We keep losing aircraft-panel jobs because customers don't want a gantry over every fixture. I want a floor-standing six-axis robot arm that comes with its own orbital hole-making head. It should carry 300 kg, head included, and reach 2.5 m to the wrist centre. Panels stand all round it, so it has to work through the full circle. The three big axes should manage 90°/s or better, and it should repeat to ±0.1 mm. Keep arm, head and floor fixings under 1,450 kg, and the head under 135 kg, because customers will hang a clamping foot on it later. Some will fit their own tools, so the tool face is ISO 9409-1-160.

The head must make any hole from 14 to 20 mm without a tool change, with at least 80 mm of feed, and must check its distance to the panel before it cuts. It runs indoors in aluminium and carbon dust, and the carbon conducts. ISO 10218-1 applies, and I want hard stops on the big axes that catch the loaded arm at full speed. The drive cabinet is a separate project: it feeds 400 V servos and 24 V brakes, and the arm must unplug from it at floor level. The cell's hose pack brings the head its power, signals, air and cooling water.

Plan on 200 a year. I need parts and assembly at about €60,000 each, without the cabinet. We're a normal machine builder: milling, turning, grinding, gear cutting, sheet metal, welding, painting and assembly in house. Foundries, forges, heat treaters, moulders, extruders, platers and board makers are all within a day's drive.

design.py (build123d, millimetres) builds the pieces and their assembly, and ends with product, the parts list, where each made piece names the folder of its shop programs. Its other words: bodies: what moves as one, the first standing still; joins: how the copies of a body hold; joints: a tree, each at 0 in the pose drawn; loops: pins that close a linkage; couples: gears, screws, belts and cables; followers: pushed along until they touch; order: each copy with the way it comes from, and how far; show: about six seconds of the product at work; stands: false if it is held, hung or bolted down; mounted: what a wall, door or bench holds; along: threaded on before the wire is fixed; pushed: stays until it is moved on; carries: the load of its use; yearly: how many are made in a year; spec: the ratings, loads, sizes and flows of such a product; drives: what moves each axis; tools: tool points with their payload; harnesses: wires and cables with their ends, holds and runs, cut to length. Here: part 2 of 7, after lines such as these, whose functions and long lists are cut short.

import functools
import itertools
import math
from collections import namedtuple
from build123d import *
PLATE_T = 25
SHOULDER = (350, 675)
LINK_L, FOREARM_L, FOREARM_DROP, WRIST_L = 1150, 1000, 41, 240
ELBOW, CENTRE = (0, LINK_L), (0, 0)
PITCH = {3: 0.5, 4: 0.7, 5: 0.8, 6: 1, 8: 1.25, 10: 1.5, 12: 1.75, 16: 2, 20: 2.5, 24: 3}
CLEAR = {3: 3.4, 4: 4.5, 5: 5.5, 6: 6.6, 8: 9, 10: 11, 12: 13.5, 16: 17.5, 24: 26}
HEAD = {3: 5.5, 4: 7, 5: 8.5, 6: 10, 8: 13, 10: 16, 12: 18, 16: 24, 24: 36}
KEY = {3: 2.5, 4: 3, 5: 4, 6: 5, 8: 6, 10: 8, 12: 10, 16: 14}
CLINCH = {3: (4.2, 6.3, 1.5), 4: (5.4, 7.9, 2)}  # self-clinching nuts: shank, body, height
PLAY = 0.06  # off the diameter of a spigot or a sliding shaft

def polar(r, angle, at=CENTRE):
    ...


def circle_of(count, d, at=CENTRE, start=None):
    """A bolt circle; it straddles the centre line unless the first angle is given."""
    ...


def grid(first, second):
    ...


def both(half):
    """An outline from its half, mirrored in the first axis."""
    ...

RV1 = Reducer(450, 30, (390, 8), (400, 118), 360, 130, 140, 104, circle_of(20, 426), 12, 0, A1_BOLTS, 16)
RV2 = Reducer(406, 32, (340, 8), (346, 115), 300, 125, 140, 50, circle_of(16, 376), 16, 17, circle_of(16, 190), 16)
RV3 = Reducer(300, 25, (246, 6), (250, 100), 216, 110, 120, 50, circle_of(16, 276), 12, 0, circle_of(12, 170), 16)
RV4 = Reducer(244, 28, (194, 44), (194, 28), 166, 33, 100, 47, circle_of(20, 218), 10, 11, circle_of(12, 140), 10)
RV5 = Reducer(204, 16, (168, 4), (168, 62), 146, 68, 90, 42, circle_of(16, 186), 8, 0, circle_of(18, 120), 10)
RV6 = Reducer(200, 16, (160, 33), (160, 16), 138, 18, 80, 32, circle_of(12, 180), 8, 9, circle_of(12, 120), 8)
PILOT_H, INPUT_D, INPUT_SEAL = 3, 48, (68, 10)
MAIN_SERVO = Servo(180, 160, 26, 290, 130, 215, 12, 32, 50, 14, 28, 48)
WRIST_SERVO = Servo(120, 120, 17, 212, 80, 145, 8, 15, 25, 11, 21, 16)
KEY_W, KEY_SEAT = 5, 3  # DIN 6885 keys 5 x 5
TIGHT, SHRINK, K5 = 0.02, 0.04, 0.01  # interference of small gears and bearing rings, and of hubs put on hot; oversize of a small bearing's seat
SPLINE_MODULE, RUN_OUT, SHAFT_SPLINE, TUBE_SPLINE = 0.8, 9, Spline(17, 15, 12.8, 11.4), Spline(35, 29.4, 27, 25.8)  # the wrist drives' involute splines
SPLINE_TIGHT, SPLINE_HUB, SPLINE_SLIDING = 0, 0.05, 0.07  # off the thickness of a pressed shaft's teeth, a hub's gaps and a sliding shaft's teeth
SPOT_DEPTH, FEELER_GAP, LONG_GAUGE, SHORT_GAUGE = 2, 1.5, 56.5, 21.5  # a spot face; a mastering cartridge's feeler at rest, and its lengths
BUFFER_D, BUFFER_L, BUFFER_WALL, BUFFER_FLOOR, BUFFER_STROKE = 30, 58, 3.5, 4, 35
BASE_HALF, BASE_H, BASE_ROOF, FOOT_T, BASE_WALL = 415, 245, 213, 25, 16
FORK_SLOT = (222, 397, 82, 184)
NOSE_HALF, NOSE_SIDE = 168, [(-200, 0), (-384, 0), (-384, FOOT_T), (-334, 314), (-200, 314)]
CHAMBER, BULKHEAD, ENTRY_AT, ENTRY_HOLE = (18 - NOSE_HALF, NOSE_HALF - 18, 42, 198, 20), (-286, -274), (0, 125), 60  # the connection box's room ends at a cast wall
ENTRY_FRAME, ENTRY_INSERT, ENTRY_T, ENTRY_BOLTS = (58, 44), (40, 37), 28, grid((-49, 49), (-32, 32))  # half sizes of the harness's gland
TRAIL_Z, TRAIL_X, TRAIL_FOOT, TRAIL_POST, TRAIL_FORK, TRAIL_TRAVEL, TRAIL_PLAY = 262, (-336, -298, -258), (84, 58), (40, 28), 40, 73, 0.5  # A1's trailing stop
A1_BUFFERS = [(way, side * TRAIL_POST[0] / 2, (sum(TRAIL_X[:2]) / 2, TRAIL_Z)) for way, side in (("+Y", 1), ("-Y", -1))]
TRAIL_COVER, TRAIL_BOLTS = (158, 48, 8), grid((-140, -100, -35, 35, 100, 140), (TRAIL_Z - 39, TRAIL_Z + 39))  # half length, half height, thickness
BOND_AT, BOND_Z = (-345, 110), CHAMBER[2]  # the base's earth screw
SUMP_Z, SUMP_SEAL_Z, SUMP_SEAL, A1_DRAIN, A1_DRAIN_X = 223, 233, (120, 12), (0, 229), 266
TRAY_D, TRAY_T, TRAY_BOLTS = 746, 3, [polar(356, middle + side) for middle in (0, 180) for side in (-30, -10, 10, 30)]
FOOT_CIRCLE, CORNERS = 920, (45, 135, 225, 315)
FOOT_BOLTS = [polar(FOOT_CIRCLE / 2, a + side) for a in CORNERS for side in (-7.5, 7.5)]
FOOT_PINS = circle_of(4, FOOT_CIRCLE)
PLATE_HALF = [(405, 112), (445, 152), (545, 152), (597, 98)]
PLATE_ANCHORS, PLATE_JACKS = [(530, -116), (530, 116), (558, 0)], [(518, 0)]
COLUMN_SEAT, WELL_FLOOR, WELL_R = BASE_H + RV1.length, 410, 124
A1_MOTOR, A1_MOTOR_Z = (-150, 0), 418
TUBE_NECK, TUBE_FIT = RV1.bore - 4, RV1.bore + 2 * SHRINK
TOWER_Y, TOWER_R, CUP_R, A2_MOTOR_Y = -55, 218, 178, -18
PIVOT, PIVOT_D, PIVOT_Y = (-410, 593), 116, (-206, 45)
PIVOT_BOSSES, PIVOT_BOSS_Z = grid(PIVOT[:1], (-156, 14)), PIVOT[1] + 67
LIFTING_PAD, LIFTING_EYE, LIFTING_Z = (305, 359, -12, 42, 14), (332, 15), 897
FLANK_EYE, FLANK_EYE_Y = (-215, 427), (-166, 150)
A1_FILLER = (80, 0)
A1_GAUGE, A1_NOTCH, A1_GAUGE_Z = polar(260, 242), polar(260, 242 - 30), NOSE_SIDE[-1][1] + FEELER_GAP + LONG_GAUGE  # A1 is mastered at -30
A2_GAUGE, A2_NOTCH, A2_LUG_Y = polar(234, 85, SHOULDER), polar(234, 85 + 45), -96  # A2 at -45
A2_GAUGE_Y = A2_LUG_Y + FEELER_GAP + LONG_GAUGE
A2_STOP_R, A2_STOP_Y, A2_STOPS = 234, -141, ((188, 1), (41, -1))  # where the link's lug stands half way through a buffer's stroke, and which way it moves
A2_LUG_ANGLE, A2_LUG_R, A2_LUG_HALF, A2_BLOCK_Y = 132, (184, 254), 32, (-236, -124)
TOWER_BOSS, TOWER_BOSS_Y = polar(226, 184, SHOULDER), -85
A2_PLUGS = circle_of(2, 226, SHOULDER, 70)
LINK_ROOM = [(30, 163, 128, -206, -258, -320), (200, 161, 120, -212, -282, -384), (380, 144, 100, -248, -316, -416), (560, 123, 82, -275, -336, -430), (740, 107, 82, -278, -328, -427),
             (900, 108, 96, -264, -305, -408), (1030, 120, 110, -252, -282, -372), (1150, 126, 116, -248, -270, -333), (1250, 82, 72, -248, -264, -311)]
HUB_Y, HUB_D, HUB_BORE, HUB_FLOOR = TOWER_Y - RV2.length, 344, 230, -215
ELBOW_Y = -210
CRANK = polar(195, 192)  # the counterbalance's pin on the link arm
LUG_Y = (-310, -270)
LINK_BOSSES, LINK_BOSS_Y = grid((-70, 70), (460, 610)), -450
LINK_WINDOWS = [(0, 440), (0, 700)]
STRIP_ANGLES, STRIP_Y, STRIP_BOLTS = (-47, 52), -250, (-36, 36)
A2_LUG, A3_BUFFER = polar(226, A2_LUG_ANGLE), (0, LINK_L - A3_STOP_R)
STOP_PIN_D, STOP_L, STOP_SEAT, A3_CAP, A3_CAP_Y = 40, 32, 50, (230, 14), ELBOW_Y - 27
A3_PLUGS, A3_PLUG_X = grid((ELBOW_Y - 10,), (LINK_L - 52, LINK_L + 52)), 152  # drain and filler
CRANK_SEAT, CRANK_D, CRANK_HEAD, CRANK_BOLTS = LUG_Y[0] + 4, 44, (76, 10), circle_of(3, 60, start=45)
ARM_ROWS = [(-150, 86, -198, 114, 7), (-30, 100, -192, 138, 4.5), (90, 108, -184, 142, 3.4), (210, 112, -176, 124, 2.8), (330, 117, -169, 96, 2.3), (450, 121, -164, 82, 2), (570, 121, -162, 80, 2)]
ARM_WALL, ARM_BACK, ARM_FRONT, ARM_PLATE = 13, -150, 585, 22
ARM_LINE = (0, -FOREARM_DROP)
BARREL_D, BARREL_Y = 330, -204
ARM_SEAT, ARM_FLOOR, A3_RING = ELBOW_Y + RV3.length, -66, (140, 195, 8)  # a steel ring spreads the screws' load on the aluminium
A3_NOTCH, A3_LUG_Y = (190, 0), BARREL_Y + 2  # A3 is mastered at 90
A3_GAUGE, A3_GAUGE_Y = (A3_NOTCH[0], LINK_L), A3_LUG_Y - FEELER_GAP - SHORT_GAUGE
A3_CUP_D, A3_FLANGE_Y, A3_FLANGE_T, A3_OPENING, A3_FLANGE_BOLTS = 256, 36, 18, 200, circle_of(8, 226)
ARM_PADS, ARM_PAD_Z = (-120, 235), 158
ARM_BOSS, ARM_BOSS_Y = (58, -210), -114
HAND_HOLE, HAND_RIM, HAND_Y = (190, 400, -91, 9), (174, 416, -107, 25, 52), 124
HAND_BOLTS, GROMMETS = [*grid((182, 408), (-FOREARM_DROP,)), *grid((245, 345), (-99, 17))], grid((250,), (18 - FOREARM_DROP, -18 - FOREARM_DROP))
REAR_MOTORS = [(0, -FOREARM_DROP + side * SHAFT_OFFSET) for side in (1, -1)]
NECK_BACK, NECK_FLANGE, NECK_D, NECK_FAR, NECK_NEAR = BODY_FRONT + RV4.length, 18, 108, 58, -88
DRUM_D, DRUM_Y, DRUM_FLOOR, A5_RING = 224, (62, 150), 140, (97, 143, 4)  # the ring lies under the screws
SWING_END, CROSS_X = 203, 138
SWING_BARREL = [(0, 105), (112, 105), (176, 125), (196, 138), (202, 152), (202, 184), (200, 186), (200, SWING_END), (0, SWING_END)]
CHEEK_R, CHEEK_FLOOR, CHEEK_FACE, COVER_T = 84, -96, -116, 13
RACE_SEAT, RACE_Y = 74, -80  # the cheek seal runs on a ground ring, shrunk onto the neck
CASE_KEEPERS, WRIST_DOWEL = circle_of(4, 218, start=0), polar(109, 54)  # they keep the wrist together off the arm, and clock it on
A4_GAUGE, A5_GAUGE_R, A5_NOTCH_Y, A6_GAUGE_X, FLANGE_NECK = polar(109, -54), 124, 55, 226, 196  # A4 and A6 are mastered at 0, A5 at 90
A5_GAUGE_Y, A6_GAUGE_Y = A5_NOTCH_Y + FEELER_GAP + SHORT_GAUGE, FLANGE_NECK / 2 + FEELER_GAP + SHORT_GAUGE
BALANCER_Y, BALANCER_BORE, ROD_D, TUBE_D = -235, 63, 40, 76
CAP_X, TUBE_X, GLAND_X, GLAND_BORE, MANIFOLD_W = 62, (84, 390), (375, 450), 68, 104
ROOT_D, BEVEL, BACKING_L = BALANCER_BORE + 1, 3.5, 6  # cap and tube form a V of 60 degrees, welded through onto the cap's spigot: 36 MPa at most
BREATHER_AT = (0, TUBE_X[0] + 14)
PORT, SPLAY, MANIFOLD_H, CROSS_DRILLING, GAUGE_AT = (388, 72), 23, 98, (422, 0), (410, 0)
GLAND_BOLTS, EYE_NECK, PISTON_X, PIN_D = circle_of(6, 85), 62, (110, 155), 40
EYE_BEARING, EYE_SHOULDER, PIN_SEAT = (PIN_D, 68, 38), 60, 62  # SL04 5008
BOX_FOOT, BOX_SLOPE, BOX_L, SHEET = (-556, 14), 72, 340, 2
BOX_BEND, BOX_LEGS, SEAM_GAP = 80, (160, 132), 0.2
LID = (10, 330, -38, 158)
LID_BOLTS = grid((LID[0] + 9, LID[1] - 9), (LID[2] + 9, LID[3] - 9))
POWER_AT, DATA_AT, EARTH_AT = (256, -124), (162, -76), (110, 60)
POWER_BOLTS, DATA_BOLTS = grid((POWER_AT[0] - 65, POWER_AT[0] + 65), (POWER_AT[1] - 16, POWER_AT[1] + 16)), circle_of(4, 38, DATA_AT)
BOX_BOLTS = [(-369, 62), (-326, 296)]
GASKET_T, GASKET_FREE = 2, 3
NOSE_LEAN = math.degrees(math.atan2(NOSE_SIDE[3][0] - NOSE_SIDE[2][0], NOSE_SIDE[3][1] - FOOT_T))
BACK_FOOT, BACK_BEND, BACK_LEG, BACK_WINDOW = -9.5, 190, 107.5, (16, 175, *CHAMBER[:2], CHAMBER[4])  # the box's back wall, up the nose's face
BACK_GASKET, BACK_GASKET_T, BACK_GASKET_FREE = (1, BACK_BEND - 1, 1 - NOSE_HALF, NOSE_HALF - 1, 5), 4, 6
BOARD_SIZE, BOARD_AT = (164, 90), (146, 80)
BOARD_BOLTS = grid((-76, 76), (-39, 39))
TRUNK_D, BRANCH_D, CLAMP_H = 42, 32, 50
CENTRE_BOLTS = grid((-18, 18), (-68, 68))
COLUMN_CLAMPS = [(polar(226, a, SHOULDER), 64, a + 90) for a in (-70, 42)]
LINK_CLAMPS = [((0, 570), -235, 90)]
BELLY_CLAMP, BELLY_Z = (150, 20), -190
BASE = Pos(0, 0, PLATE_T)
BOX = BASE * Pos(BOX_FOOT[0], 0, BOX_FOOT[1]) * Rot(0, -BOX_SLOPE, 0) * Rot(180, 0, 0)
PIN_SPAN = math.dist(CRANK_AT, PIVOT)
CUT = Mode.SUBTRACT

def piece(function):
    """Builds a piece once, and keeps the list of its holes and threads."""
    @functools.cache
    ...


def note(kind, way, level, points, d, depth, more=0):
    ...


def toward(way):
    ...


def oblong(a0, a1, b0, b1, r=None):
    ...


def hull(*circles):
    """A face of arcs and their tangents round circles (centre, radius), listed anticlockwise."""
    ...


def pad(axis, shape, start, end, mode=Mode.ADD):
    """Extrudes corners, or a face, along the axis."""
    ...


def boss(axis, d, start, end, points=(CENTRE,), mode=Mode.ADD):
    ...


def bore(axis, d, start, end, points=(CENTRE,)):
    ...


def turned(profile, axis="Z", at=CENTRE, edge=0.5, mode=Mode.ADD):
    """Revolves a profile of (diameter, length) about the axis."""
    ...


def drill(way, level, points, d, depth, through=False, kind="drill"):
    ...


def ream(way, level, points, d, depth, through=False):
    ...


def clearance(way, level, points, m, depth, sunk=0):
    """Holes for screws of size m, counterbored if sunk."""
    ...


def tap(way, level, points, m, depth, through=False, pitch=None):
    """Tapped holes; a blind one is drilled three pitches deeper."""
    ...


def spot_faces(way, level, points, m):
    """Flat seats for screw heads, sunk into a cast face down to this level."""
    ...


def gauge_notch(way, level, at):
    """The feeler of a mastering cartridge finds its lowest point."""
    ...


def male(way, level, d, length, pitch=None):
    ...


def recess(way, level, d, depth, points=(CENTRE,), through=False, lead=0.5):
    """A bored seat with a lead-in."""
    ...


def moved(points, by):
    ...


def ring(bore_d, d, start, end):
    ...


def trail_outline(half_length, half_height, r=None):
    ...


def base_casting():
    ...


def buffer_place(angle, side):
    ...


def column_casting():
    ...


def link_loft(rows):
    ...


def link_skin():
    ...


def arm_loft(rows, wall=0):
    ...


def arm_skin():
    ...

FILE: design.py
@functools.cache
def neck_skin():
    with BuildPart() as neck:
        turned([(0, NECK_BACK), (RV4.carrier + 2, NECK_BACK), (RV4.carrier + 2, NECK_BACK + NECK_FLANGE), (NECK_D + 8, NECK_BACK + NECK_FLANGE), (NECK_D, NECK_BACK + 30), (NECK_D - 2, -88), (NECK_D + 1, -72), (NECK_D + 8, -58), (NECK_D + 8, -20), (0, -20)], "X", edge=0)
        turned([(0, NECK_NEAR), (RACE_SEAT, NECK_NEAR), (RACE_SEAT, RACE_Y), (80, RACE_Y), (80, -70), (87, -70), (87, -62), (124, -60), (144, -48), (148, 24), (RV5.d - 8, 38), (RV5.d, 40), (RV5.d, NECK_FAR), (0, NECK_FAR)], "Y", edge=0)
        pad("X", hull((A4_GAUGE, 11), (polar(76, -54), 14)), NECK_BACK, NECK_BACK + NECK_FLANGE)  # mastering lug and pad
        boss("Y", 24, 45, A5_NOTCH_Y, [(-A5_GAUGE_R, 0)])
    return neck.part


@functools.cache
def swing_skin():
    with BuildPart() as swing:
        pad("Y", hull((CENTRE, DRUM_D / 2 - 3), ((112, 0), 80)), DRUM_Y[0] + 2, DRUM_Y[1] - 16)
        pad("Z", [(70, 160), (200, 160), (200, 60), (188, 92, 20), (120, 130, 60), (70, 136)], -130, 130, CUT)
        turned([(0, DRUM_Y[0]), (DRUM_D, DRUM_Y[0]), (DRUM_D, 84), (DRUM_D - 4, 86), (DRUM_D - 4, 98), (DRUM_D, 100), (DRUM_D, 138), (DRUM_D - 16, DRUM_Y[1]), (0, DRUM_Y[1])], "Y", edge=0)
        turned(SWING_BARREL, "X", edge=0)
        pad("Y", oblong(106, 178, -66, 66, 22), NECK_NEAR, -20)
        pad("Y", hull(((0, -A5_GAUGE_R), 11), ((0, -100), 16)), DRUM_Y[0], A5_GAUGE_Y)  # mastering lugs
        pad("Z", [(140, 90), (190, 90), (194, 109, 6), (A6_GAUGE_X + 10, 109), (A6_GAUGE_X + 10, A6_GAUGE_Y), (140, A6_GAUGE_Y)], -12, 12)
        pad("Y", oblong(90, 210, -100, 100), -120, NECK_NEAR, CUT)
        boss("X", SWING_BARREL[-2][0], 188, SWING_END)
    return swing.part


def cheek_outline(inset=0):
    """The gear housing's outline: round at the wrist centre, square at the barrel."""
    return hull((CENTRE, CHEEK_R - inset), ((156, -40), 28 - inset), ((156, 40), 28 - inset))


# Standard parts

@piece
def make_cap_screw(m, length):
    with BuildPart() as screw:
        turned([(0, -length), (m - 1.2, -length), (m, 0.6 - length), (m, 0), (HEAD[m], 0), (HEAD[m], 0.9 * m), (0.88 * HEAD[m], m), (0, m)], edge=0)
        pad("Z", list(circle_of(6, KEY[m] / 0.866)), 0.45 * m, m, CUT)
    return screw.part


@piece
def make_hexagon_bolt(m, length):
    with BuildPart() as bolt:
        pad("Z", list(circle_of(6, 1.732 * m, start=0)), -length, 0.625 * m)
        turned([(0, -length), (m - 1.2, -length), (m, 0.6 - length), (m, 0), (1.5 * m, 0), (1.8 * m, 2.5), (1.8 * m, 0.625 * m - 2.5), (1.45 * m, 0.625 * m), (0, 0.625 * m)], edge=0, mode=Mode.INTERSECT)
    return bolt.part


@piece
def make_ring(bore_d, d, width, edge=0):
    """A washer, bush, seal, buffer or dowel."""
    with BuildPart() as part:
        turned(ring(bore_d, d, 0, width), edge=edge)
    return part.part


@piece
def make_shaft_seal(shaft, d, width):
    """Drawn free: lip and rubber coat stand into what they press on."""
    with BuildPart() as seal:
        turned([(shaft + 1, 0), (d + 0.4, 0), (d + 0.4, width), (shaft + 1, width), (shaft - 2, 0.7 * width), (shaft - 2, 0.5 * width)], edge=0.5)
    return seal.part


@piece
def make_bearing_ring(bore_d, d, width, outer):
    """The balls are simplified to a rib on the outer ring."""
    split_d = bore_d + 0.4 * (d - bore_d) + PLAY * outer
    track = [(split_d, 0), (split_d, 0.3 * width), (split_d - 0.3 * min(width, 13), width / 2), (split_d, 0.7 * width), (split_d, width)]
    with BuildPart() as race:
        turned([*track, (d if outer else bore_d, width), (d if outer else bore_d, 0)], edge=0.3)
    return race.part


@piece
def make_o_ring(bore_d, cord):
    with BuildPart() as seal:
        Torus((bore_d + cord) / 2, cord / 2)
    return seal.part


def key_outline(start, length, width=KEY_W):
    return hull(((0, start + width / 2), width / 2), ((0, start + length - width / 2), width / 2))


def keyseat(d, start, length):
    """The seat of a key on the +x side of a shaft along z."""
    pad("X", key_outline(start, length), d / 2 - KEY_SEAT, d, CUT)
    note("keyseat", "+X", d / 2, [(0, start)], KEY_W, KEY_SEAT, length)


def keyway(d, start, end, width=KEY_W, depth=2.3):
    pad("Z", oblong(0, d / 2 + depth, -width / 2, width / 2), start, end, CUT)
    note("keyway", "+Z", end, [CENTRE], width, end - start, d / 2 + depth)


def spline(start, end, thinning, s=SHAFT_SPLINE):
    """Cuts the gaps of a spline into a shaft along z."""
    with BuildSketch() as gaps:
        Circle(s.d / 2 + 1)
        add(spur_outline(s.teeth, SPLINE_MODULE, thinning), mode=CUT)
    pad("Z", gaps.sketch, start, end, CUT)
    note("key spline", "+Z", end, [CENTRE], s.d, end - start, (s.teeth, thinning))


@piece
def make_key(length):
    with BuildPart() as key:
        pad("X", key_outline(0, length), -KEY_SEAT, KEY_W - KEY_SEAT)
    return key.part


@piece
def make_plug(d, pitch, length, collar, height):
    """A screw plug, a breather or a capped coupling."""
    with BuildPart() as plug:
        turned([(0, -length), (d, -length), (d, 0), (collar, 0), (collar, height), (0, height)])
        pad("Z", list(circle_of(6, 0.55 * d)), height - 2.5, height, CUT)
        male("-Z", -length, d, length, pitch)
    return plug.part


@piece
def make_flush_plug():
    with BuildPart() as plug:
        turned(ring(0, 10, -8.5, -0.5))
        pad("Z", list(circle_of(6, 5 / 0.866)), -4.5, 0, CUT)
        male("-Z", -8.5, 10, 8, 1)
    return plug.part


@piece
def make_gauge_cartridge(length):
    """With the cap off, the mastering gauge screws on and pushes the sprung feeler out by up to 5."""
    with BuildPart() as cartridge:
        turned([(0, -length), (1, -length), (4, 2 - length), (4, 5 - length), (6.5, 5 - length), (6.5, -10), (8, -10), (8, 0), (18, 0), (18, 12), (0, 12)])
        male("-Z", -10, 8, 10)
    return cartridge.part


@piece
def make_clinch_nut(m):
    shank, body, height = CLINCH[m]
    with BuildPart() as nut:
        turned([(m, -0.9), (shank, -0.9), (shank, 0), (body, 0), (body, height), (m, height)], edge=0)
    return nut.part


@piece
def make_standoff():
    with BuildPart() as standoff:
        boss("Z", 4.2, 0, 8)
        tap("+Z", 8, [CENTRE], 3, 8, True)
    return standoff.part


# Servo motors: the flange lies on z = 0, the shaft points to -z

def notched(size, notch):
    """A square with its corners taken out for the flange's screws."""
    h, c = size / 2, size / 2 - notch
    return both([(h, c - 3), (h - 3, c), (c + 4, c), (c, c + 4), (c, h - 3), (c - 3, h), (3 - c, h), (-c, h - 3), (-c, c + 4), (-c - 4, c), (3 - h, c), (-h, c - 3)])


def servo_sockets(s, facing):
    """The mouths of the swivelling power and resolver sockets, and the way their plugs come out."""
    y = s.body / 2 + s.plug / 2 + 3
    places = [(0, y, s.length - 90), (0, y, s.length - 50)] if facing[1] == "X" else [(x, y, s.length - 45) for x in (-18, 18)]
    return [(Vector(p) + toward(facing) * 26, toward(facing)) for p in places]


@piece
def make_servo(s, facing):
    with BuildPart() as motor:
        pad("Z", oblong(-s.size / 2, s.size / 2, -s.size / 2, s.size / 2, 8), 0, s.flange)
        turned(ring(0, s.pilot - PLAY, -PILOT_H, 1))
        pad("Z", notched(s.body, s.notch), s.flange, s.length - 24)
        h, c = s.body / 2 - 2, s.body / 2 - s.corner
        pad("Z", both([(h, c), (c, h), (-c, h), (-h, c)]), s.length - 24, s.length)
        chamfer(motor.edges().group_by(Axis.Z)[-1], 4)
        bore("Z", HEAD[s.m] + 1, s.flange, s.length, circle_of(4, s.pcd))  # the screws' way
        for mouth, out in servo_sockets(s, facing):
            root = mouth - out * 26
            pad("Y", oblong(root.X - 12, root.X + 12, root.Z - 12, root.Z + 12, 3), s.body / 2 - 2, root.Y + s.plug / 2 + 1)
            with Locations(Plane(root, z_dir=out)):
                Cylinder(s.plug / 2 - 3, 26, align=(Align.CENTER, Align.CENTER, Align.MIN))
        bore("Z", s.shaft + PLAY, -PILOT_H, s.length - 6)
        bore("Z", s.body - 16, 22, s.length - 75)
        bore("Z", s.body - 30, s.length - 65, s.length - 30)
        bore("Z", 52, s.length - 30, s.length - 8)
        clearance("+Z", s.flange, circle_of(4, s.pcd), s.m, s.flange)
    return motor.part


@piece
def make_stator(s):
    with BuildPart() as stator:
        turned(ring(0.55 * s.body + 1, s.body - 16, 22, s.length - 75), edge=4)
    return stator.part


@piece
def make_brake(s):
    with BuildPart() as brake:
        turned(ring(s.shaft + 1, s.body - 30, s.length - 65, s.length - 30), edge=1)
    return brake.part


@piece
def make_resolver(s):
    with BuildPart() as resolver:
        turned(ring(s.shaft + 1, 52, s.length - 26, s.length - 8))
    return resolver.part


@piece
def make_rotor(s):
    with BuildPart() as rotor:
        turned([(0, -s.reach), (s.shaft, -s.reach), (s.shaft, 22.1), (0.55 * s.body, 22.1), (0.55 * s.body, s.length - 75.1), (s.shaft, s.length - 75.1), (s.shaft, s.length - 8), (0, s.length - 8)])
        if s is WRIST_SERVO:
            spline(-s.reach, -PILOT_H, SPLINE_SLIDING)
        else:
            pad("X", key_outline(2 - s.reach, 0.66 * s.reach, 10), 0, s.shaft / 2 + 3)
            tap("-Z", -s.reach, [CENTRE], 10, 24)
    return rotor.part


# Cycloidal reducers: the case's flange sits on z = 0, the output looks along +z

def reducer_inside(r):
    """The case's bore, the crankshafts' circle and size, and the levels of spur stage, rear plate and discs."""
    rear = -r.back[1]
    gears, top = rear + 0.06 * (r.length - rear) + 1, r.length - 2 * r.out_m - 3
    plate = gears + 0.3 * (top - gears)
    return min(r.back[0], r.front[0]) - 12, (r.carrier + r.bore) / 2 - 4, round(r.carrier / 10), rear, gears, plate, top


def reducer_bearings(r):
    """The width of the main bearings, and where each starts."""
    *_, gears, plate, top = reducer_inside(r)
    width = round(0.6 * (plate - gears))
    return width, (gears + 1, r.front[1] - 7 - width)


@piece
def make_reducer_case(r):
    room = reducer_inside(r)[0]
    with BuildPart() as case:
        front = [(r.front[0], r.t), r.front] if r.front[1] > r.t else []
        turned([(room, -r.back[1]), (r.back[0] - PLAY, -r.back[1]), (r.back[0] - PLAY, 0), (r.d, 0), (r.d, r.t), *front, (room, r.front[1])], edge=1)
        clearance("+Z", r.t, r.case_bolts, r.case_m, r.t, r.sunk)
        if r is RV4:
            clearance("+Z", r.t, CASE_KEEPERS, 6, r.t, 7)
            gauge_notch("+Z", r.t, A4_GAUGE)
            turned(ring(r.d - 2, r.d + 2, r.t / 2 - 1, r.t / 2 + 1), edge=0, mode=CUT)
    return case.part


@piece
def make_reducer_carrier(r):
    room, cranks, crank_d, rear, gears, plate, top = reducer_inside(r)
    width, starts = reducer_bearings(r)
    with BuildPart() as carrier:
        turned([(r.bore, gears), (r.carrier, gears), (r.carrier, plate), (r.bore + 16, plate), (r.bore + 16, top), (r.carrier, top), (r.carrier, r.length),
                (r.pilot - PLAY, r.length), (r.pilot - PLAY, r.length + PILOT_H), (r.bore, r.length + PILOT_H)])
        for z in starts:
            turned(ring(r.carrier - 4, room, z - 0.03, z + width + 0.03), edge=0, mode=CUT)
        boss("Z", 1.4 * crank_d, plate, top, circle_of(3, cranks))
        bore("Z", crank_d, gears, top, circle_of(3, cranks, start=0))
        tap("+Z", r.length, r.out_bolts, r.out_m, 1.5 * r.out_m)
        if r in (RV4, RV5, RV6):
            bore("Z", r.bore + 8, gears + 2, gears + 8)
        if r is RV1:
            bore("Z", INPUT_D + PLAY, r.length - 30, r.length, [A1_MOTOR])
            bore("Z", 9, top, r.length, [A1_FILLER])
    return carrier.part


@piece
def make_main_bearing(r):
    with BuildPart() as bearing:
        turned(ring(r.carrier - 4 + PLAY, reducer_inside(r)[0], 0, reducer_bearings(r)[0]), edge=0.3)
    return bearing.part


@piece
def make_output_seal(r):
    with BuildPart() as seal:
        turned(ring(r.carrier, reducer_inside(r)[0], r.front[1] - 6, r.front[1] - 1), edge=0)
    return seal.part


@piece
def make_cycloid_disc(r):
    room, cranks, crank_d, rear, gears, plate, top = reducer_inside(r)
    t = (top - plate) / 2 - 1
    with BuildPart() as disc:
        boss("Z", room - 4, 0, t, [(0, 1.5)])
        bore("Z", r.bore + 22, 0, t)
        bore("Z", 1.4 * crank_d + 4, 0, t, circle_of(3, cranks))
        bore("Z", crank_d, 0, t, circle_of(3, cranks, start=0))
        bore("Z", room / 18, 0, t, circle_of(29, room, (0, 1.5)))
    return disc.part


@piece
def make_crankshaft(r):
    room, cranks, crank_d, rear, gears, plate, top = reducer_inside(r)
    with BuildPart() as crank:
        turned([(0, rear + 0.5), (cranks - r.bore - 1, rear + 0.5), (cranks - r.bore - 1, gears), (crank_d, gears), (crank_d, top), (0, top)])
    return crank.part


def bearing_places(frame, r):
    return [frame * Pos(0, 0, z) for z in reducer_bearings(r)[1]]


def disc_places(frame, r):
    return [frame * Pos(0, 0, sum(reducer_inside(r)[-2:]) / 2) * Rot(turn, 0, 0) * Pos(0, 0, 0.5) for turn in (0, 180)]


def crank_places(frame, r):
    return [frame * Pos(*at) for at in circle_of(3, reducer_inside(r)[1], start=0)]


@piece
def make_input_gear(length, sunk):
    """A main reducer's input gear."""
    with BuildPart() as gear:
        turned([(0, -length), (INPUT_D, -length), (INPUT_D, -8), (MAIN_SERVO.shaft, -8), (MAIN_SERVO.shaft, -MAIN_SERVO.reach), (0, -MAIN_SERVO.reach)], edge=1)
        keyway(MAIN_SERVO.shaft, -MAIN_SERVO.reach, -8, 10, 3.3)
        clearance("-Z", -length, [CENTRE], 10, length - MAIN_SERVO.reach, sunk)
    return gear.part


@piece
def make_wrist_input(r, case_at, bore_d, stub, start, shoulder, end, key=None):
    d, collar = r.bore - 0.1, case_at + reducer_inside(r)[4] + 5
    with BuildPart() as shaft:
        turned([(bore_d, start), (stub, start), (stub, shoulder), (d, shoulder), (d, end), (bore_d, end)], edge=0.3)
        turned(ring(d - 2, d + 8, collar - 2.95, collar + 2.95))
        if key:
            keyseat(stub, start + 1.5, key)
        else:
            spline(start, shoulder, SPLINE_SLIDING, TUBE_SPLINE)
    return shaft.part


# Base

@piece
def make_foundation_plate():
    with BuildPart() as plate:
        pad("Z", both([(*corner, 6) for corner in PLATE_HALF]), 0, PLATE_T)
        tap("+Z", PLATE_T, [polar(FOOT_CIRCLE / 2, side) for side in (-7.5, 7.5)], 24, PLATE_T, True)
        ream("+Z", PLATE_T, [(FOOT_CIRCLE / 2, 0)], 16, PLATE_T, True)
        drill("+Z", PLATE_T, PLATE_ANCHORS + PLATE_JACKS, 20, PLATE_T, True)
    return plate.part


@piece
def make_base():
    with BuildPart() as base:
        add(base_casting())
        recess("+Z", BASE_H, RV1.back[0], RV1.back[1] + 1)
        recess("+Z", SUMP_SEAL_Z, *SUMP_SEAL)
        drill("+X", A1_DRAIN_X, [A1_DRAIN], 11, 102, True)
        tap("+X", A1_DRAIN_X, [A1_DRAIN], 14, 14, pitch=1.5)
        tap("+Z", BASE_H, RV1.case_bolts, RV1.case_m, 23)
        clearance("+Z", FOOT_T, FOOT_BOLTS, 24, FOOT_T)
        drill("+Z", FOOT_T, FOOT_PINS, 16.5, FOOT_T, True)
        for way, side in (("+Y", 1), ("-Y", -1)):
            tap(way, side * NOSE_HALF, BOX_BOLTS, 6, 12)
        tap("-Z", 0, TRAY_BOLTS, 6, 12)
        tap("-X", TRAIL_X[0], TRAIL_BOLTS, 8, 20)
        tap("+Z", BOND_Z, [BOND_AT], 6, 14)
        gauge_notch("+Z", NOSE_SIDE[-1][1], A1_NOTCH)
        tap("-X", BULKHEAD[0], moved(ENTRY_BOLTS, ENTRY_AT), 6, 14)
    return base.part


@piece
def make_trailing_stop():
    """The column's lug pushes it across its track until a buffer meets the end wall, 186 degrees from the front either way"""
    with BuildPart() as stop:
        pad("X", trail_outline(TRAIL_FOOT[0] / 2, TRAIL_FOOT[1] / 2, 3), TRAIL_X[0] + TRAIL_PLAY, TRAIL_X[1] - TRAIL_PLAY)
        pad("X", trail_outline(TRAIL_POST[0] / 2, TRAIL_POST[1] / 2, 3), TRAIL_X[1] - TRAIL_PLAY, TRAIL_X[2])
        for way, level, at in A1_BUFFERS:
            pad("X", oblong(level, 3 * level, TRAIL_Z - TRAIL_FORK / 2, TRAIL_Z + TRAIL_FORK / 2, 5.5), *TRAIL_X[:2], CUT)
            tap(way, level, [at], 6, 15)
    return stop.part


def buffer_profile():
    hollow = BUFFER_D - 2 * BUFFER_WALL
    return [(0, 0), (BUFFER_D, 0), (BUFFER_D, BUFFER_L), (hollow, BUFFER_L), (hollow, BUFFER_FLOOR), (0, BUFFER_FLOOR)]


@piece
def make_buffer():
    with BuildPart() as buffer:
        turned(buffer_profile())
        clearance("-Z", 0, [CENTRE], 6, BUFFER_FLOOR)
    return buffer.part


@piece
def make_stop_cover():
    with BuildPart() as cover:
        pad("Z", trail_outline(*TRAIL_COVER[:2], 5), 0, TRAIL_COVER[2])
        bore("Z", CLEAR[8], 0, TRAIL_COVER[2], TRAIL_BOLTS)
    return cover.part


@piece
def make_cable_tray():
    with BuildPart() as tray:  # the harness's A1 loop lies on it
        boss("Z", TRAY_D, 0, TRAY_T)
        pad("Z", oblong(-BASE_HALF, BASE_HALF, BASE_WALL - FORK_SLOT[0], FORK_SLOT[0] - BASE_WALL), 0, TRAY_T, Mode.INTERSECT)
        bore("Z", CLEAR[6], 0, TRAY_T, TRAY_BOLTS)
    return tray.part


def in_box(at):
    """A point of the base's side view in the connection box's own (x, z)."""
    x, y, z = (BOX.inverse() * BASE * Pos(at[0], 0, at[1])).position
    return x, z


def box_side():
    """The outline of a side wall, in (x, z), from where its bend ends."""
    root = 2 * SHEET
    return [(0, root), (BOX_L - root, root), polar(BOX_LEGS[1] + 4, BOX_BEND, (BOX_L - 1, root)), polar(BOX_LEGS[0] + 34, BOX_SLOPE, (0, root))]

def bent_leg(centre, start, angle, leg, t=SHEET):
    """The section of a bend of one thickness' radius, and of the leg after it."""
    end = start + angle
    with BuildSketch() as section:
        with BuildLine():
            arcs = [CenterArc(centre, r, start, angle) for r in (t, 2 * t)]
            Line(arcs[0] @ 0, arcs[1] @ 0)
            Polyline(arcs[0] @ 1, *[polar(leg, end + math.copysign(90, angle), polar(r, end, centre)) for r in (t, 2 * t) if leg], arcs[1] @ 1)
        make_face()
    return section.sketch


@piece
def make_connection_box():
    root, half = 2 * SHEET, NOSE_HALF - SHEET
    with BuildPart() as box:
        pad("Z", oblong(0, BOX_L - root, -half, half), 0, SHEET)
        bend, flap = (bent_leg((BOX_L - root, root), -90, BOX_BEND, leg) for leg in (2 * SHEET, BOX_LEGS[1]))
        pad("Y", flap, 1 - half, half - 1)
        pad("Y", flap - bend, SEAM_GAP - NOSE_HALF, NOSE_HALF - SEAM_GAP)  # its seams and corners are welded shut with the floor
        for side in (1, -1):
            pad("X", bent_leg((side * half, root), -90, side * 90, 0), 0, BOX_L - root)
            pad("Y", box_side(), side * NOSE_HALF, side * (NOSE_HALF + SHEET))
        bore("Y", 7.5, -200, 200, [in_box(at) for at in BOX_BOLTS])
        bore("Y", 4.2, -200, 0, moved(BOARD_BOLTS, BOARD_AT))
        pad("Z", box_window(), 0, SHEET, CUT)
        pad("Z", power_window(), 0, SHEET, CUT)
        bore("Z", 24, 0, SHEET, [DATA_AT])
        bore("Z", CLINCH[4][0], 0, SHEET, LID_BOLTS + POWER_BOLTS)
        bore("Z", CLINCH[3][0], 0, SHEET, DATA_BOLTS)
    return box.part


@piece
def make_box_floor():
    with BuildPart() as floor:
        pad("Z", oblong(0, BOX_LEGS[0] + 8, -NOSE_HALF, NOSE_HALF, 5), 0, SHEET)
        bore("Z", CLEAR[8], 0, SHEET, [EARTH_AT])
    return floor.part


@piece
def make_box_back():
    """Welded in all round. It seals on the nose's face, and stands upright behind the trailing stop's cover"""
    with BuildPart() as back:
        pad("Z", oblong(BACK_FOOT, BACK_BEND, -NOSE_HALF, NOSE_HALF), 0, SHEET)
        pad("Y", bent_leg((BACK_BEND, 2 * SHEET), -90, NOSE_LEAN, BACK_LEG), -NOSE_HALF, NOSE_HALF)
        pad("Z", oblong(*BACK_WINDOW), 0, SHEET, CUT)
    return back.part


@piece
def make_back_gasket():
    """Drawn free: the box squeezes it by a third."""
    with BuildPart() as gasket:
        pad("Z", oblong(*BACK_GASKET), 0, BACK_GASKET_FREE)
        pad("Z", oblong(*BACK_WINDOW), 0, BACK_GASKET_FREE, CUT)
    return gasket.part


def entry_outline(half_sizes):
    across, high = half_sizes
    return oblong(-across, across, -high, high, 6)


@piece
def make_entry_frame():
    """Its two halves are drawn as one."""
    with BuildPart() as frame:
        pad("Z", entry_outline(ENTRY_FRAME), 0, ENTRY_T)
        pad("Z", entry_outline(ENTRY_INSERT), 0, ENTRY_T, CUT)
        clearance("+Z", ENTRY_T, ENTRY_BOLTS, 6, ENTRY_T)
    return frame.part


@piece
def make_entry_insert():
    """Drawn free: it stands into the wall that it seals on. Its twelve slit holes, one for each cable, are drawn as one."""
    with BuildPart() as insert:
        pad("Z", entry_outline(ENTRY_INSERT), -3, ENTRY_T)
        turned([(0, -3), (TRUNK_D + 8, -3), (TRUNK_D, 5), (TRUNK_D, ENTRY_T - 5), (TRUNK_D + 6, ENTRY_T), (0, ENTRY_T)], edge=0, mode=CUT)
    return insert.part


def box_window():
    return oblong(LID[0] + 18, LID[1] - 18, LID[2] + 18, LID[3] - 18, 10)


def power_window():
    return oblong(POWER_AT[0] - 56, POWER_AT[0] + 56, POWER_AT[1] - 17.5, POWER_AT[1] + 17.5, 2)  # cut-out of a size 24 B bulkhead housing


@piece
def make_box_lid():
    with BuildPart() as lid:
        pad("Z", oblong(*LID, 5), 0, SHEET)
        bore("Z", CLEAR[4], 0, SHEET, LID_BOLTS)
    return lid.part


@piece
def make_lid_gasket():
    """Drawn free: the lid squeezes it by a third."""
    with BuildPart() as gasket:
        pad("Z", oblong(*LID, 5), 0, GASKET_FREE)
        pad("Z", box_window(), 0, GASKET_FREE, CUT)
        bore("Z", CLEAR[4], 0, GASKET_FREE, LID_BOLTS)
    return gasket.part


@piece
def make_resolver_board():
    with BuildPart() as board:
        pad("Z", oblong(-BOARD_SIZE[0] / 2, BOARD_SIZE[0] / 2, -BOARD_SIZE[1] / 2, BOARD_SIZE[1] / 2), 0, 1.6)
        bore("Z", 3.2, 0, 1.6, BOARD_BOLTS)
    return board.part


@piece
def make_power_socket():
    with BuildPart() as socket:
        pad("Z", oblong(-70, 70, -22, 22, 4), 0, 4)
        pad("Z", oblong(-73, 73, -31, 31, 3), 0, 1.5)  # sealing plate
        pad("Z", oblong(-59, 59, -22, 22, 4), 4, 28)
        pad("Z", oblong(-55, 55, -17, 17, 3), -8, 0)
        clearance("+Z", 4, moved(POWER_BOLTS, (-POWER_AT[0], -POWER_AT[1])), 4, 4)
    return socket.part


@piece
def make_power_plug():
    with BuildPart() as hood:
        pad("Y", [(-60, 28), (60, 28), (60, 92, 10), (-60, 98, 10)], -22, 22)
        pad("Y", oblong(-44, 44, 32, 46, 6), -27, 27)  # locking lever
        pad("Y", [(60, 40), (79, 48, 4), (60, 62)], -8, 8)
        turned([(0, -105), (34, -105), (42, -97), (42, -79), (36, -79), (36, -71), (46, -71), (46, -63), (38, -63), (38, -57), (0, -57)], "X", (0, 72), 1)
    return hood.part


@piece
def make_data_socket():
    with BuildPart() as socket:
        pad("Z", oblong(-18, 18, -18, 18, 3), 0, 3)
        boss("Z", 23, -8, 18)
        male("+Z", 18, 23, 8, 1)
        clearance("+Z", 3, circle_of(4, 38), 3, 3)
    return socket.part


@piece
def make_data_plug():
    with BuildPart() as plug:
        turned([(0, 10), (28, 10), (28, 40), (25, 42), (25, 56), (28, 56), (28, 64), (18, 72), (0, 72)], edge=1)
        tap("-Z", 10, [CENTRE], 23, 8, True, 1)
    return plug.part


def cable_tube_profile():
    """It parts the oil from the harness; the sump's seal runs on its lower end."""
    return [(88, 215), (TUBE_NECK, 215), (TUBE_NECK, 342), (TUBE_FIT, 346), (TUBE_FIT, COLUMN_SEAT + PILOT_H), (88, COLUMN_SEAT + PILOT_H)]


@piece
def make_cable_tube():
    with BuildPart() as tube:
        turned(cable_tube_profile(), edge=2)
    return tube.part


def clamp_bolts(d, at, angle):
    """The two screws of a clamp whose bundle runs at that angle."""
    return [polar(d / 2 + 9, angle + side, at) for side in (90, -90)]


@piece
def make_cable_clamp(d, upper):
    """One half of a block clamp; the bundle runs along x."""
    middle = CLAMP_H / 2
    with BuildPart() as clamp:
        pad("Z", oblong(-14, 14, -d / 2 - 17, d / 2 + 17, 5), middle * upper, middle + middle * upper)
        turned([(0, -14), (d + 6, -14), (d, -9), (d, 9), (d + 6, 14), (0, 14)], "X", (0, middle), 0, CUT)
        clearance("+Z", CLAMP_H, clamp_bolts(d, CENTRE, 0), 6, CLAMP_H, 7)
    return clamp.part


@piece
def make_centre_clamp():
    """One of two jaws that hold the harness where it leaves the A1 tube, and cover the tube's mouth."""
    with BuildPart() as jaw:
        pad("Z", [(0, -80), (36, -80, 8), (50, -24, 20), (50, 24, 20), (36, 80, 8), (0, 80)], 0, 20)
        bore("Z", TRUNK_D, 0, 20)
        clearance("+Z", 20, CENTRE_BOLTS[2:], 6, 20)
    return jaw.part


# Column, link arm and forearm

@piece
def make_column():
    with BuildPart() as column:
        add(column_casting())
        recess("-Z", COLUMN_SEAT, RV1.pilot, PILOT_H + 1)
        recess("-Z", COLUMN_SEAT, INPUT_D + 4, A1_MOTOR_Z - COLUMN_SEAT - 20, [A1_MOTOR], True, 0)
        clearance("-Z", COLUMN_SEAT, RV1.out_bolts, RV1.out_m, WELL_FLOOR - COLUMN_SEAT)
        recess("+Z", A1_MOTOR_Z, MAIN_SERVO.pilot, PILOT_H + 2, [A1_MOTOR])
        recess("+Z", A1_MOTOR_Z - PILOT_H - 2, INPUT_SEAL[0], 15, [A1_MOTOR])
        tap("+Z", A1_MOTOR_Z, circle_of(4, MAIN_SERVO.pcd, A1_MOTOR), 12, 19)
        tap("+Z", WELL_FLOOR, CENTRE_BOLTS, 6, 12)
        recess("-Y", TOWER_Y, RV2.back[0], RV2.back[1] + 1, [SHOULDER])
        tap("-Y", TOWER_Y, moved(RV2.case_bolts, SHOULDER), RV2.case_m, 28)
        tap("-Y", TOWER_BOSS_Y, [TOWER_BOSS], 12, 20)
        with Locations(*[buffer_place(*stop) for stop in A2_STOPS]):
            Cylinder(3, 30, mode=CUT)
            Cylinder(2.5, 37, mode=CUT)
        recess("+Y", A2_MOTOR_Y, MAIN_SERVO.pilot, PILOT_H + 2, [SHOULDER])
        recess("+Y", A2_MOTOR_Y - PILOT_H - 2, INPUT_SEAL[0], 15, [SHOULDER])
        recess("+Y", A2_MOTOR_Y - 20, INPUT_D + 4, 8, [SHOULDER], True, 0)
        tap("+Y", A2_MOTOR_Y, circle_of(4, MAIN_SERVO.pcd, SHOULDER), 12, 19)
        tap("+Y", A2_MOTOR_Y, A2_PLUGS, 14, 28, True, 1.5)
        recess("-Y", PIVOT_Y[0], PIN_D, 62, [PIVOT], lead=1)
        tap("+Y", A2_GAUGE_Y, [A2_GAUGE], 8, 12)
        drill("+Y", A2_GAUGE_Y, [A2_GAUGE], 6.8, A2_GAUGE_Y - TOWER_Y + 20, True)
        tap("+Z", A1_GAUGE_Z, [A1_GAUGE], 8, 12)
        drill("+Z", A1_GAUGE_Z, [A1_GAUGE], 6.8, 28, True)
        tap("+Z", PIVOT_BOSS_Z, PIVOT_BOSSES, 10, 16)
        drill("+Z", PIVOT_BOSS_Z, PIVOT_BOSSES[:1], 8.5, 49, True)
        spot_faces("+Z", WELL_FLOOR - SPOT_DEPTH, RV1.out_bolts, RV1.out_m)
        tap("+Z", WELL_FLOOR, [A1_FILLER], 10, 10, pitch=1)
        drill("+Z", WELL_FLOOR, [A1_FILLER], 9, WELL_FLOOR - COLUMN_SEAT, True)
        tap("+Z", LIFTING_Z, [LIFTING_EYE], 24, 41)  # DIN 580 M24: shank 36, collar 50, 1800 kg
        for way, level in zip(("-Y", "+Y"), FLANK_EYE_Y):  # DIN 580 M20: shank 30, collar 40, 600 kg across it
            tap(way, level, [FLANK_EYE], 20, 46, True)
        for at, y, angle in COLUMN_CLAMPS:
            tap("+Y", y, clamp_bolts(BRANCH_D, at, angle), 6, 14)
    return column.part


@functools.cache
def link_room():
    with BuildPart() as room:
        add(link_loft(LINK_ROOM))
        bore("Y", HUB_BORE + 36, -480, -150)
        pad("Y", hull((A2_LUG, 52), (polar(120, A2_LUG_ANGLE), 64)), A2_BLOCK_Y[0], -150, CUT)  # the wall is thicker under the stop block
        for at, y, _ in LINK_CLAMPS:
            bore("Y", 84, y - 28, y, [at])
        bore("Y", 34, LINK_BOSS_Y, -418, LINK_BOSSES)
        bore("Y", 2 * STOP_PIN_D + 4, ELBOW_Y - STOP_SEAT - 12, ELBOW_Y, [A3_BUFFER])
        boss("Y", RV3.back[0] - 36, ELBOW_Y - 50, ELBOW_Y + 40, [ELBOW])
        for x, z in LINK_WINDOWS:  # the core's prints
            pad("Y", hull(((x, z - 25), 38), ((x, z + 25), 38)), -300, -190)
    return room.part


@functools.cache
def link_casting():
    with BuildPart() as link:
        add(link_skin())
        add(link_room(), mode=CUT)
        turned([(0, HUB_FLOOR), (HUB_BORE - 8, HUB_FLOOR), (HUB_BORE, HUB_FLOOR - 4), (HUB_BORE + 10, -480), (0, -480)], "Y", edge=0, mode=CUT)
        pad("Y", hull((CRANK, 53), (polar(120, 122, CRANK), 30), (polar(120, 286, CRANK), 26)), LUG_Y[1], HUB_Y - 22, CUT)  # the rod eye swings here
    return link.part


def strip_place(angle):
    return Pos(0, STRIP_Y, LINK_L) * Rot(0, angle, 0) * Pos(0, 0, 161 * math.cos(math.radians(16)))


@piece
def make_link_arm():
    with BuildPart() as link:
        add(link_casting())
        recess("+Y", HUB_Y, RV2.pilot, PILOT_H + 1)
        clearance("+Y", HUB_Y, RV2.out_bolts, RV2.out_m, HUB_Y - HUB_FLOOR)
        recess("+Y", ELBOW_Y, RV3.back[0], RV3.back[1] + 1, [ELBOW])
        tap("+Y", ELBOW_Y, moved(RV3.case_bolts, ELBOW), RV3.case_m, 23)
        recess("+Y", ELBOW_Y - RV3.back[1] - 1, A3_CAP[0], ELBOW_Y - RV3.back[1] - 1 - A3_CAP_Y, [ELBOW])
        drill("+X", A3_PLUG_X, A3_PLUGS, 6, 52, True)
        tap("+X", A3_PLUG_X, A3_PLUGS, 10, 10, pitch=1)
        recess("+Y", ELBOW_Y, STOP_PIN_D, STOP_SEAT + 1, [A3_BUFFER])
        tap("-Y", A3_GAUGE_Y, [A3_GAUGE], 8, ELBOW_Y - A3_GAUGE_Y, True)
        gauge_notch("+Y", A2_LUG_Y, A2_NOTCH)
        spot_faces("-Y", HUB_FLOOR + SPOT_DEPTH, RV2.out_bolts, RV2.out_m)
        recess("-Y", CRANK_SEAT - 26, CRANK_HEAD[0] + 2, 26, [CRANK], lead=0)
        recess("-Y", CRANK_SEAT, CRANK_D, LUG_Y[1] - CRANK_SEAT, [CRANK], True)
        tap("-Y", CRANK_SEAT, moved(CRANK_BOLTS, CRANK), 6, 15)
        recess("+Y", HUB_Y, PIN_D, 22, [CRANK], True)
        tap("-Y", LINK_BOSS_Y, LINK_BOSSES, 12, 18)
        for at, y, angle in LINK_CLAMPS:
            tap("+Y", y, clamp_bolts(BRANCH_D, at, angle), 6, 14)
        for angle, x in grid(STRIP_ANGLES, STRIP_BOLTS):
            with Locations(strip_place(angle) * Pos(x, 0, 0)):
                Cylinder(2.5, 20, mode=CUT)
                Cylinder(2.1, 25, mode=CUT)
    return link.part


def stop_pin_profile():
    d = STOP_PIN_D + SHRINK + TIGHT
    return [(0, -STOP_SEAT), (d, -STOP_SEAT), (d, STOP_L), (STOP_PIN_D + 8, STOP_L), (STOP_PIN_D + 8, STOP_L + 4), (0, STOP_L + 4)]


@piece
def make_stop_pin():
    with BuildPart() as pin:
        turned(stop_pin_profile(), edge=1)
    return pin.part


def strip_threads():
    return [{"male": False, "d": 5, "pitch": PITCH[5], "from": list((strip_place(angle) * Pos(x, 0, 0)).position), "to": list((strip_place(angle) * Pos(x, 0, -10)).position)} for angle, x in grid(STRIP_ANGLES, STRIP_BOLTS)]


@piece
def make_lashing_strip():
    """A perforated bar on the link's rim, to which a dress pack is tied."""
    with BuildPart() as strip:
        pad("Z", oblong(-43, 43, -10, 10), 0, 16)
        drill("-Y", -10, grid((-24, -8, 8, 24), (8,)), 9, 20, True)
        clearance("+Z", 16, grid(STRIP_BOLTS, (0,)), 5, 16, 8)
    return strip.part


@functools.cache
def arm_room():
    with BuildPart() as room:
        add(arm_loft(ARM_ROWS, ARM_WALL))
        pad("Z", oblong(ARM_BACK + ARM_PLATE, ARM_FRONT - 42, -200, 200), -300, 300, Mode.INTERSECT)
        turned([(0, 18), (A3_CUP_D, 18), (A3_CUP_D + 26, 36), (A3_CUP_D + 26, 130), (0, 130)], "Y", edge=0, mode=CUT)
        bore("Y", 296, -130, ARM_FLOOR + SPOT_DEPTH)
        boss("X", 196, ARM_FRONT - 60, ARM_FRONT + 50, [ARM_LINE])
        pad("Y", oblong(*HAND_HOLE, 36), 50, 170)  # the A6 motor's plugs are reached here
    return room.part


@functools.cache
def arm_casting():
    with BuildPart() as arm:
        add(arm_skin())
        add(arm_room(), mode=CUT)
        turned([(0, BARREL_Y), (RV3.d + 7, BARREL_Y), (RV3.d + 5, -166), (272, -146), (268, ARM_SEAT), (0, ARM_SEAT)], "Y", edge=0, mode=CUT)
        turned([(0, 0), (A3_OPENING - 8, 0), (A3_OPENING - 8, A3_FLANGE_Y), (A3_CUP_D, A3_FLANGE_Y), (A3_CUP_D + 4, 130), (0, 130)], "Y", edge=0, mode=CUT)
        bore("X", 44, ARM_BACK, ARM_BACK + 30, REAR_MOTORS)
        bore("Y", INPUT_D - 4, ARM_SEAT, ARM_FLOOR + SPOT_DEPTH)
    return arm.part


@piece
def make_forearm():
    with BuildPart() as arm:
        add(arm_casting())
        recess("-Y", ARM_SEAT, RV3.pilot, PILOT_H + 1)
        recess("-Y", ARM_SEAT + PILOT_H + 1, INPUT_SEAL[0], INPUT_SEAL[1])
        recess("-Y", ARM_SEAT + 14, INPUT_D + 4, ARM_FLOOR + SPOT_DEPTH - ARM_SEAT - 14, through=True, lead=0)
        recess("+Y", ARM_FLOOR + SPOT_DEPTH, A3_RING[1] + 1, SPOT_DEPTH, lead=0)
        clearance("-Y", ARM_SEAT, RV3.out_bolts, RV3.out_m, ARM_FLOOR - ARM_SEAT)
        recess("+Y", A3_FLANGE_Y, A3_OPENING, 18, through=True)
        tap("+Y", A3_FLANGE_Y, A3_FLANGE_BOLTS, 8, 18, True)
        tap("+Y", HAND_Y, HAND_BOLTS, 5, 12)
        recess("-X", ARM_BACK, WRIST_SERVO.pilot, PILOT_H + 1, REAR_MOTORS)
        tap("-X", ARM_BACK, [at for motor in REAR_MOTORS for at in circle_of(4, WRIST_SERVO.pcd, motor)], 8, 16)
        recess("+X", ARM_FRONT, 200, 5, [ARM_LINE])
        tap("+X", ARM_FRONT, moved(RV4.case_bolts, ARM_LINE), RV4.case_m, 26)
        tap("+Z", ARM_PAD_Z, grid(ARM_PADS, (-40, 40)), 10, 14)
        tap("-Y", ARM_BOSS_Y, [ARM_BOSS], 12, 20)  # for a dress pack's holder
        tap("-Z", BELLY_Z, clamp_bolts(BRANCH_D, BELLY_CLAMP, 90), 6, 14)
        ream("+X", ARM_FRONT, moved([WRIST_DOWEL], ARM_LINE), 8, 13)
        gauge_notch("-Y", A3_LUG_Y, A3_NOTCH)
    return arm.part


@piece
def make_pressure_ring(r, bore_d, d, t):
    with BuildPart() as washer:
        boss("Z", d, 0, t)
        bore("Z", bore_d, 0, t)
        bore("Z", CLEAR[r.out_m], 0, t, r.out_bolts)
    return washer.part


@piece
def make_arm_cover():
    with BuildPart() as cover:  # it guards the connecting shafts
        pad("Z", oblong(*HAND_RIM), 0, 3)
        bore("Z", CLEAR[5], 0, 3, HAND_BOLTS)
        bore("Z", 20, 0, 3, GROMMETS)
    return cover.part


@piece
def make_grommet(cable_d):
    with BuildPart() as grommet:
        turned([(cable_d + 7, -2.5), (26, -2.5), (26, 0), (20, 0), (20, 3), (26, 3), (26, 5.5), (cable_d + 7, 5.5), (cable_d + 1, 1.5)])
    return grommet.part


def motor_flange_profile():
    return [(MAIN_SERVO.pilot, -4), (A3_OPENING - PLAY, -4), (A3_OPENING - PLAY, 0), (A3_CUP_D - 8, 0), (A3_CUP_D - 8, A3_FLANGE_T), (MAIN_SERVO.pilot, A3_FLANGE_T)]


@piece
def make_motor_flange():
    with BuildPart() as flange:
        turned(motor_flange_profile())
        clearance("+Z", A3_FLANGE_T, A3_FLANGE_BOLTS, 8, A3_FLANGE_T, 9)
        tap("+Z", A3_FLANGE_T, circle_of(4, MAIN_SERVO.pcd), 12, A3_FLANGE_T, True)
    return flange.part


# Counterbalance

def cylinder_cap_profile():
    spigot, joint = BALANCER_BORE - PLAY, TUBE_X[0]
    return [(0, CAP_X), (TUBE_D, CAP_X), (TUBE_D, joint - BEVEL), (ROOT_D, joint), (spigot, joint), (spigot, joint + BACKING_L - 1), (spigot - 2, joint + BACKING_L), (0, joint + BACKING_L)]


def eye_seat(face, half):
    """The bearing lies in the middle, against a shoulder on the far side."""
    recess("-Y", face, EYE_BEARING[1] - TIGHT, EYE_BEARING[2] / 2 - face)
    recess("+Y", half, EYE_SHOULDER, half - EYE_BEARING[2] / 2, through=True)


@piece
def make_cylinder_eye():
    """Eye and end cap in one piece."""
    with BuildPart() as eye:
        boss("Y", PIVOT_D, -28, 28)
        pad("Y", oblong(0, CAP_X, -25, 25), -28, 28)
        bore("Y", 16, -28, 28, grid((CAP_X - 8,), (-25, 25)))
        turned(cylinder_cap_profile(), "X", edge=0)
        recess("-Y", -28, 100, 3)
        eye_seat(-25, 28)
    return eye.part


def cylinder_tube_profile():
    """Bevelled for its weld at the rear; a cone leads the piston's seal in at the front."""
    rear, front = TUBE_X
    return [(BALANCER_BORE, rear), (ROOT_D, rear), (TUBE_D, rear + BEVEL), (TUBE_D, front - 1), (TUBE_D - 2, front), (BALANCER_BORE + 3, front), (BALANCER_BORE, front - 5)]


@piece
def make_cylinder_tube():
    with BuildPart() as tube:
        turned(cylinder_tube_profile(), edge=0)
        tap("-Y", -TUBE_D / 2, [BREATHER_AT], 5, 8, True)
    return tube.part


def port_place(side):
    return Pos(PORT[0], 0, side * PORT[1]) * Rot(0, side * SPLAY - 90, 0)


@piece
def make_manifold():
    slope = math.tan(math.radians(SPLAY))
    with BuildPart() as block:
        pad("Y", both([(GLAND_X[1], 52), (GLAND_X[1] - 8, MANIFOLD_H, 4), (PORT[0] + (MANIFOLD_H - PORT[1]) * slope, MANIFOLD_H, 4), (GLAND_X[0], PORT[1] + (GLAND_X[0] - PORT[0]) / slope)]), -MANIFOLD_W / 2, MANIFOLD_W / 2)
        recess("-X", GLAND_X[0], TUBE_D + 0.1, TUBE_X[1] - GLAND_X[0])  # the tube is welded in all round, with a throat of 6
        recess("+X", GLAND_X[1], GLAND_BORE, GLAND_X[1] - TUBE_X[1], through=True, lead=1.5)  # the piston's seal passes the ports without touching
        tap("+X", GLAND_X[1], GLAND_BOLTS, 8, 16)
        for way, side in (("+Z", 1), ("-Z", -1)):
            drill(way, side * MANIFOLD_H, [CROSS_DRILLING], 9, 69, True)
            tap(way, side * MANIFOLD_H, [CROSS_DRILLING], 14, 14, pitch=1.5)
            with Locations(port_place(side)):
                Cylinder(9, 32, mode=CUT)
                Cylinder(8.25, 41, mode=CUT)
                Cylinder(3, 74, mode=CUT)
        tap("+Y", MANIFOLD_W / 2, [GAUGE_AT], 10, 19, True, 1)
    return block.part


def port_threads():
    return [{"male": False, "d": 18, "pitch": 1.5, "from": list(port_place(side).position), "to": list((port_place(side) * Pos(0, 0, -16)).position)} for side in (1, -1)]


GLAND_GROOVE, BACK_UP_T = (GLAND_BORE - 4.8, -15, -9.6), 1.4  # for an O-ring of 3 mm and, on its dry side, a back-up ring
ROD_GROOVES = [(ROD_D + 8, 2, 8.3), (ROD_D + 8, 19, 23)]  # closed grooves of the rod seal and the wiper


def gland_profile():
    return [(ROD_D + 0.08, -20), (GLAND_BORE - PLAY, -20), (GLAND_BORE - PLAY, 0), (MANIFOLD_W, 0), (MANIFOLD_W, 14), (58, 14), (58, 26), (ROD_D + 0.08, 26)]


@piece
def make_back_up_ring():
    with BuildPart() as back_up:
        turned(ring(GLAND_GROOVE[0], GLAND_BORE, 0, BACK_UP_T), edge=0)
        pad("X", [(-2, 0), (-1.6, 0), (2, BACK_UP_T), (1.6, BACK_UP_T)], 0, GLAND_BORE, CUT)  # its scarf joint opens to pass the spigot
    return back_up.part


@piece
def make_gland():
    with BuildPart() as gland:
        turned(gland_profile(), edge=1)
        turned(ring(GLAND_GROOVE[0], 70, *GLAND_GROOVE[1:]), edge=0, mode=CUT)
        for groove in ROD_GROOVES:
            bore("Z", *groove)
        clearance("+Z", 14, GLAND_BOLTS, 8, 14, 8)
    return gland.part


@piece
def make_boot():
    with BuildPart() as boot:
        turned([(56, 14.5), (96, 14.5), (96, 44), (70, 47), (70, 52), (ROD_D + 1, 52), (ROD_D + 1, 48), (64, 48), (64, 44), (90, 41), (90, 24), (56, 24)], edge=1)
    return boot.part


def rod_profile():
    """Each end is threaded M24, with a relief."""
    end = PIN_SPAN - EYE_NECK
    return [(0, PISTON_X[1] - 26), (24, PISTON_X[1] - 26), (24, PISTON_X[1]), (ROD_D, PISTON_X[1]), (ROD_D, end), (24, end), (24, end + 26), (0, end + 26)]


def rod_reliefs():
    return [(21.6, PISTON_X[1] - 4, PISTON_X[1]), (21.6, PIN_SPAN - EYE_NECK, PIN_SPAN - EYE_NECK + 4)]
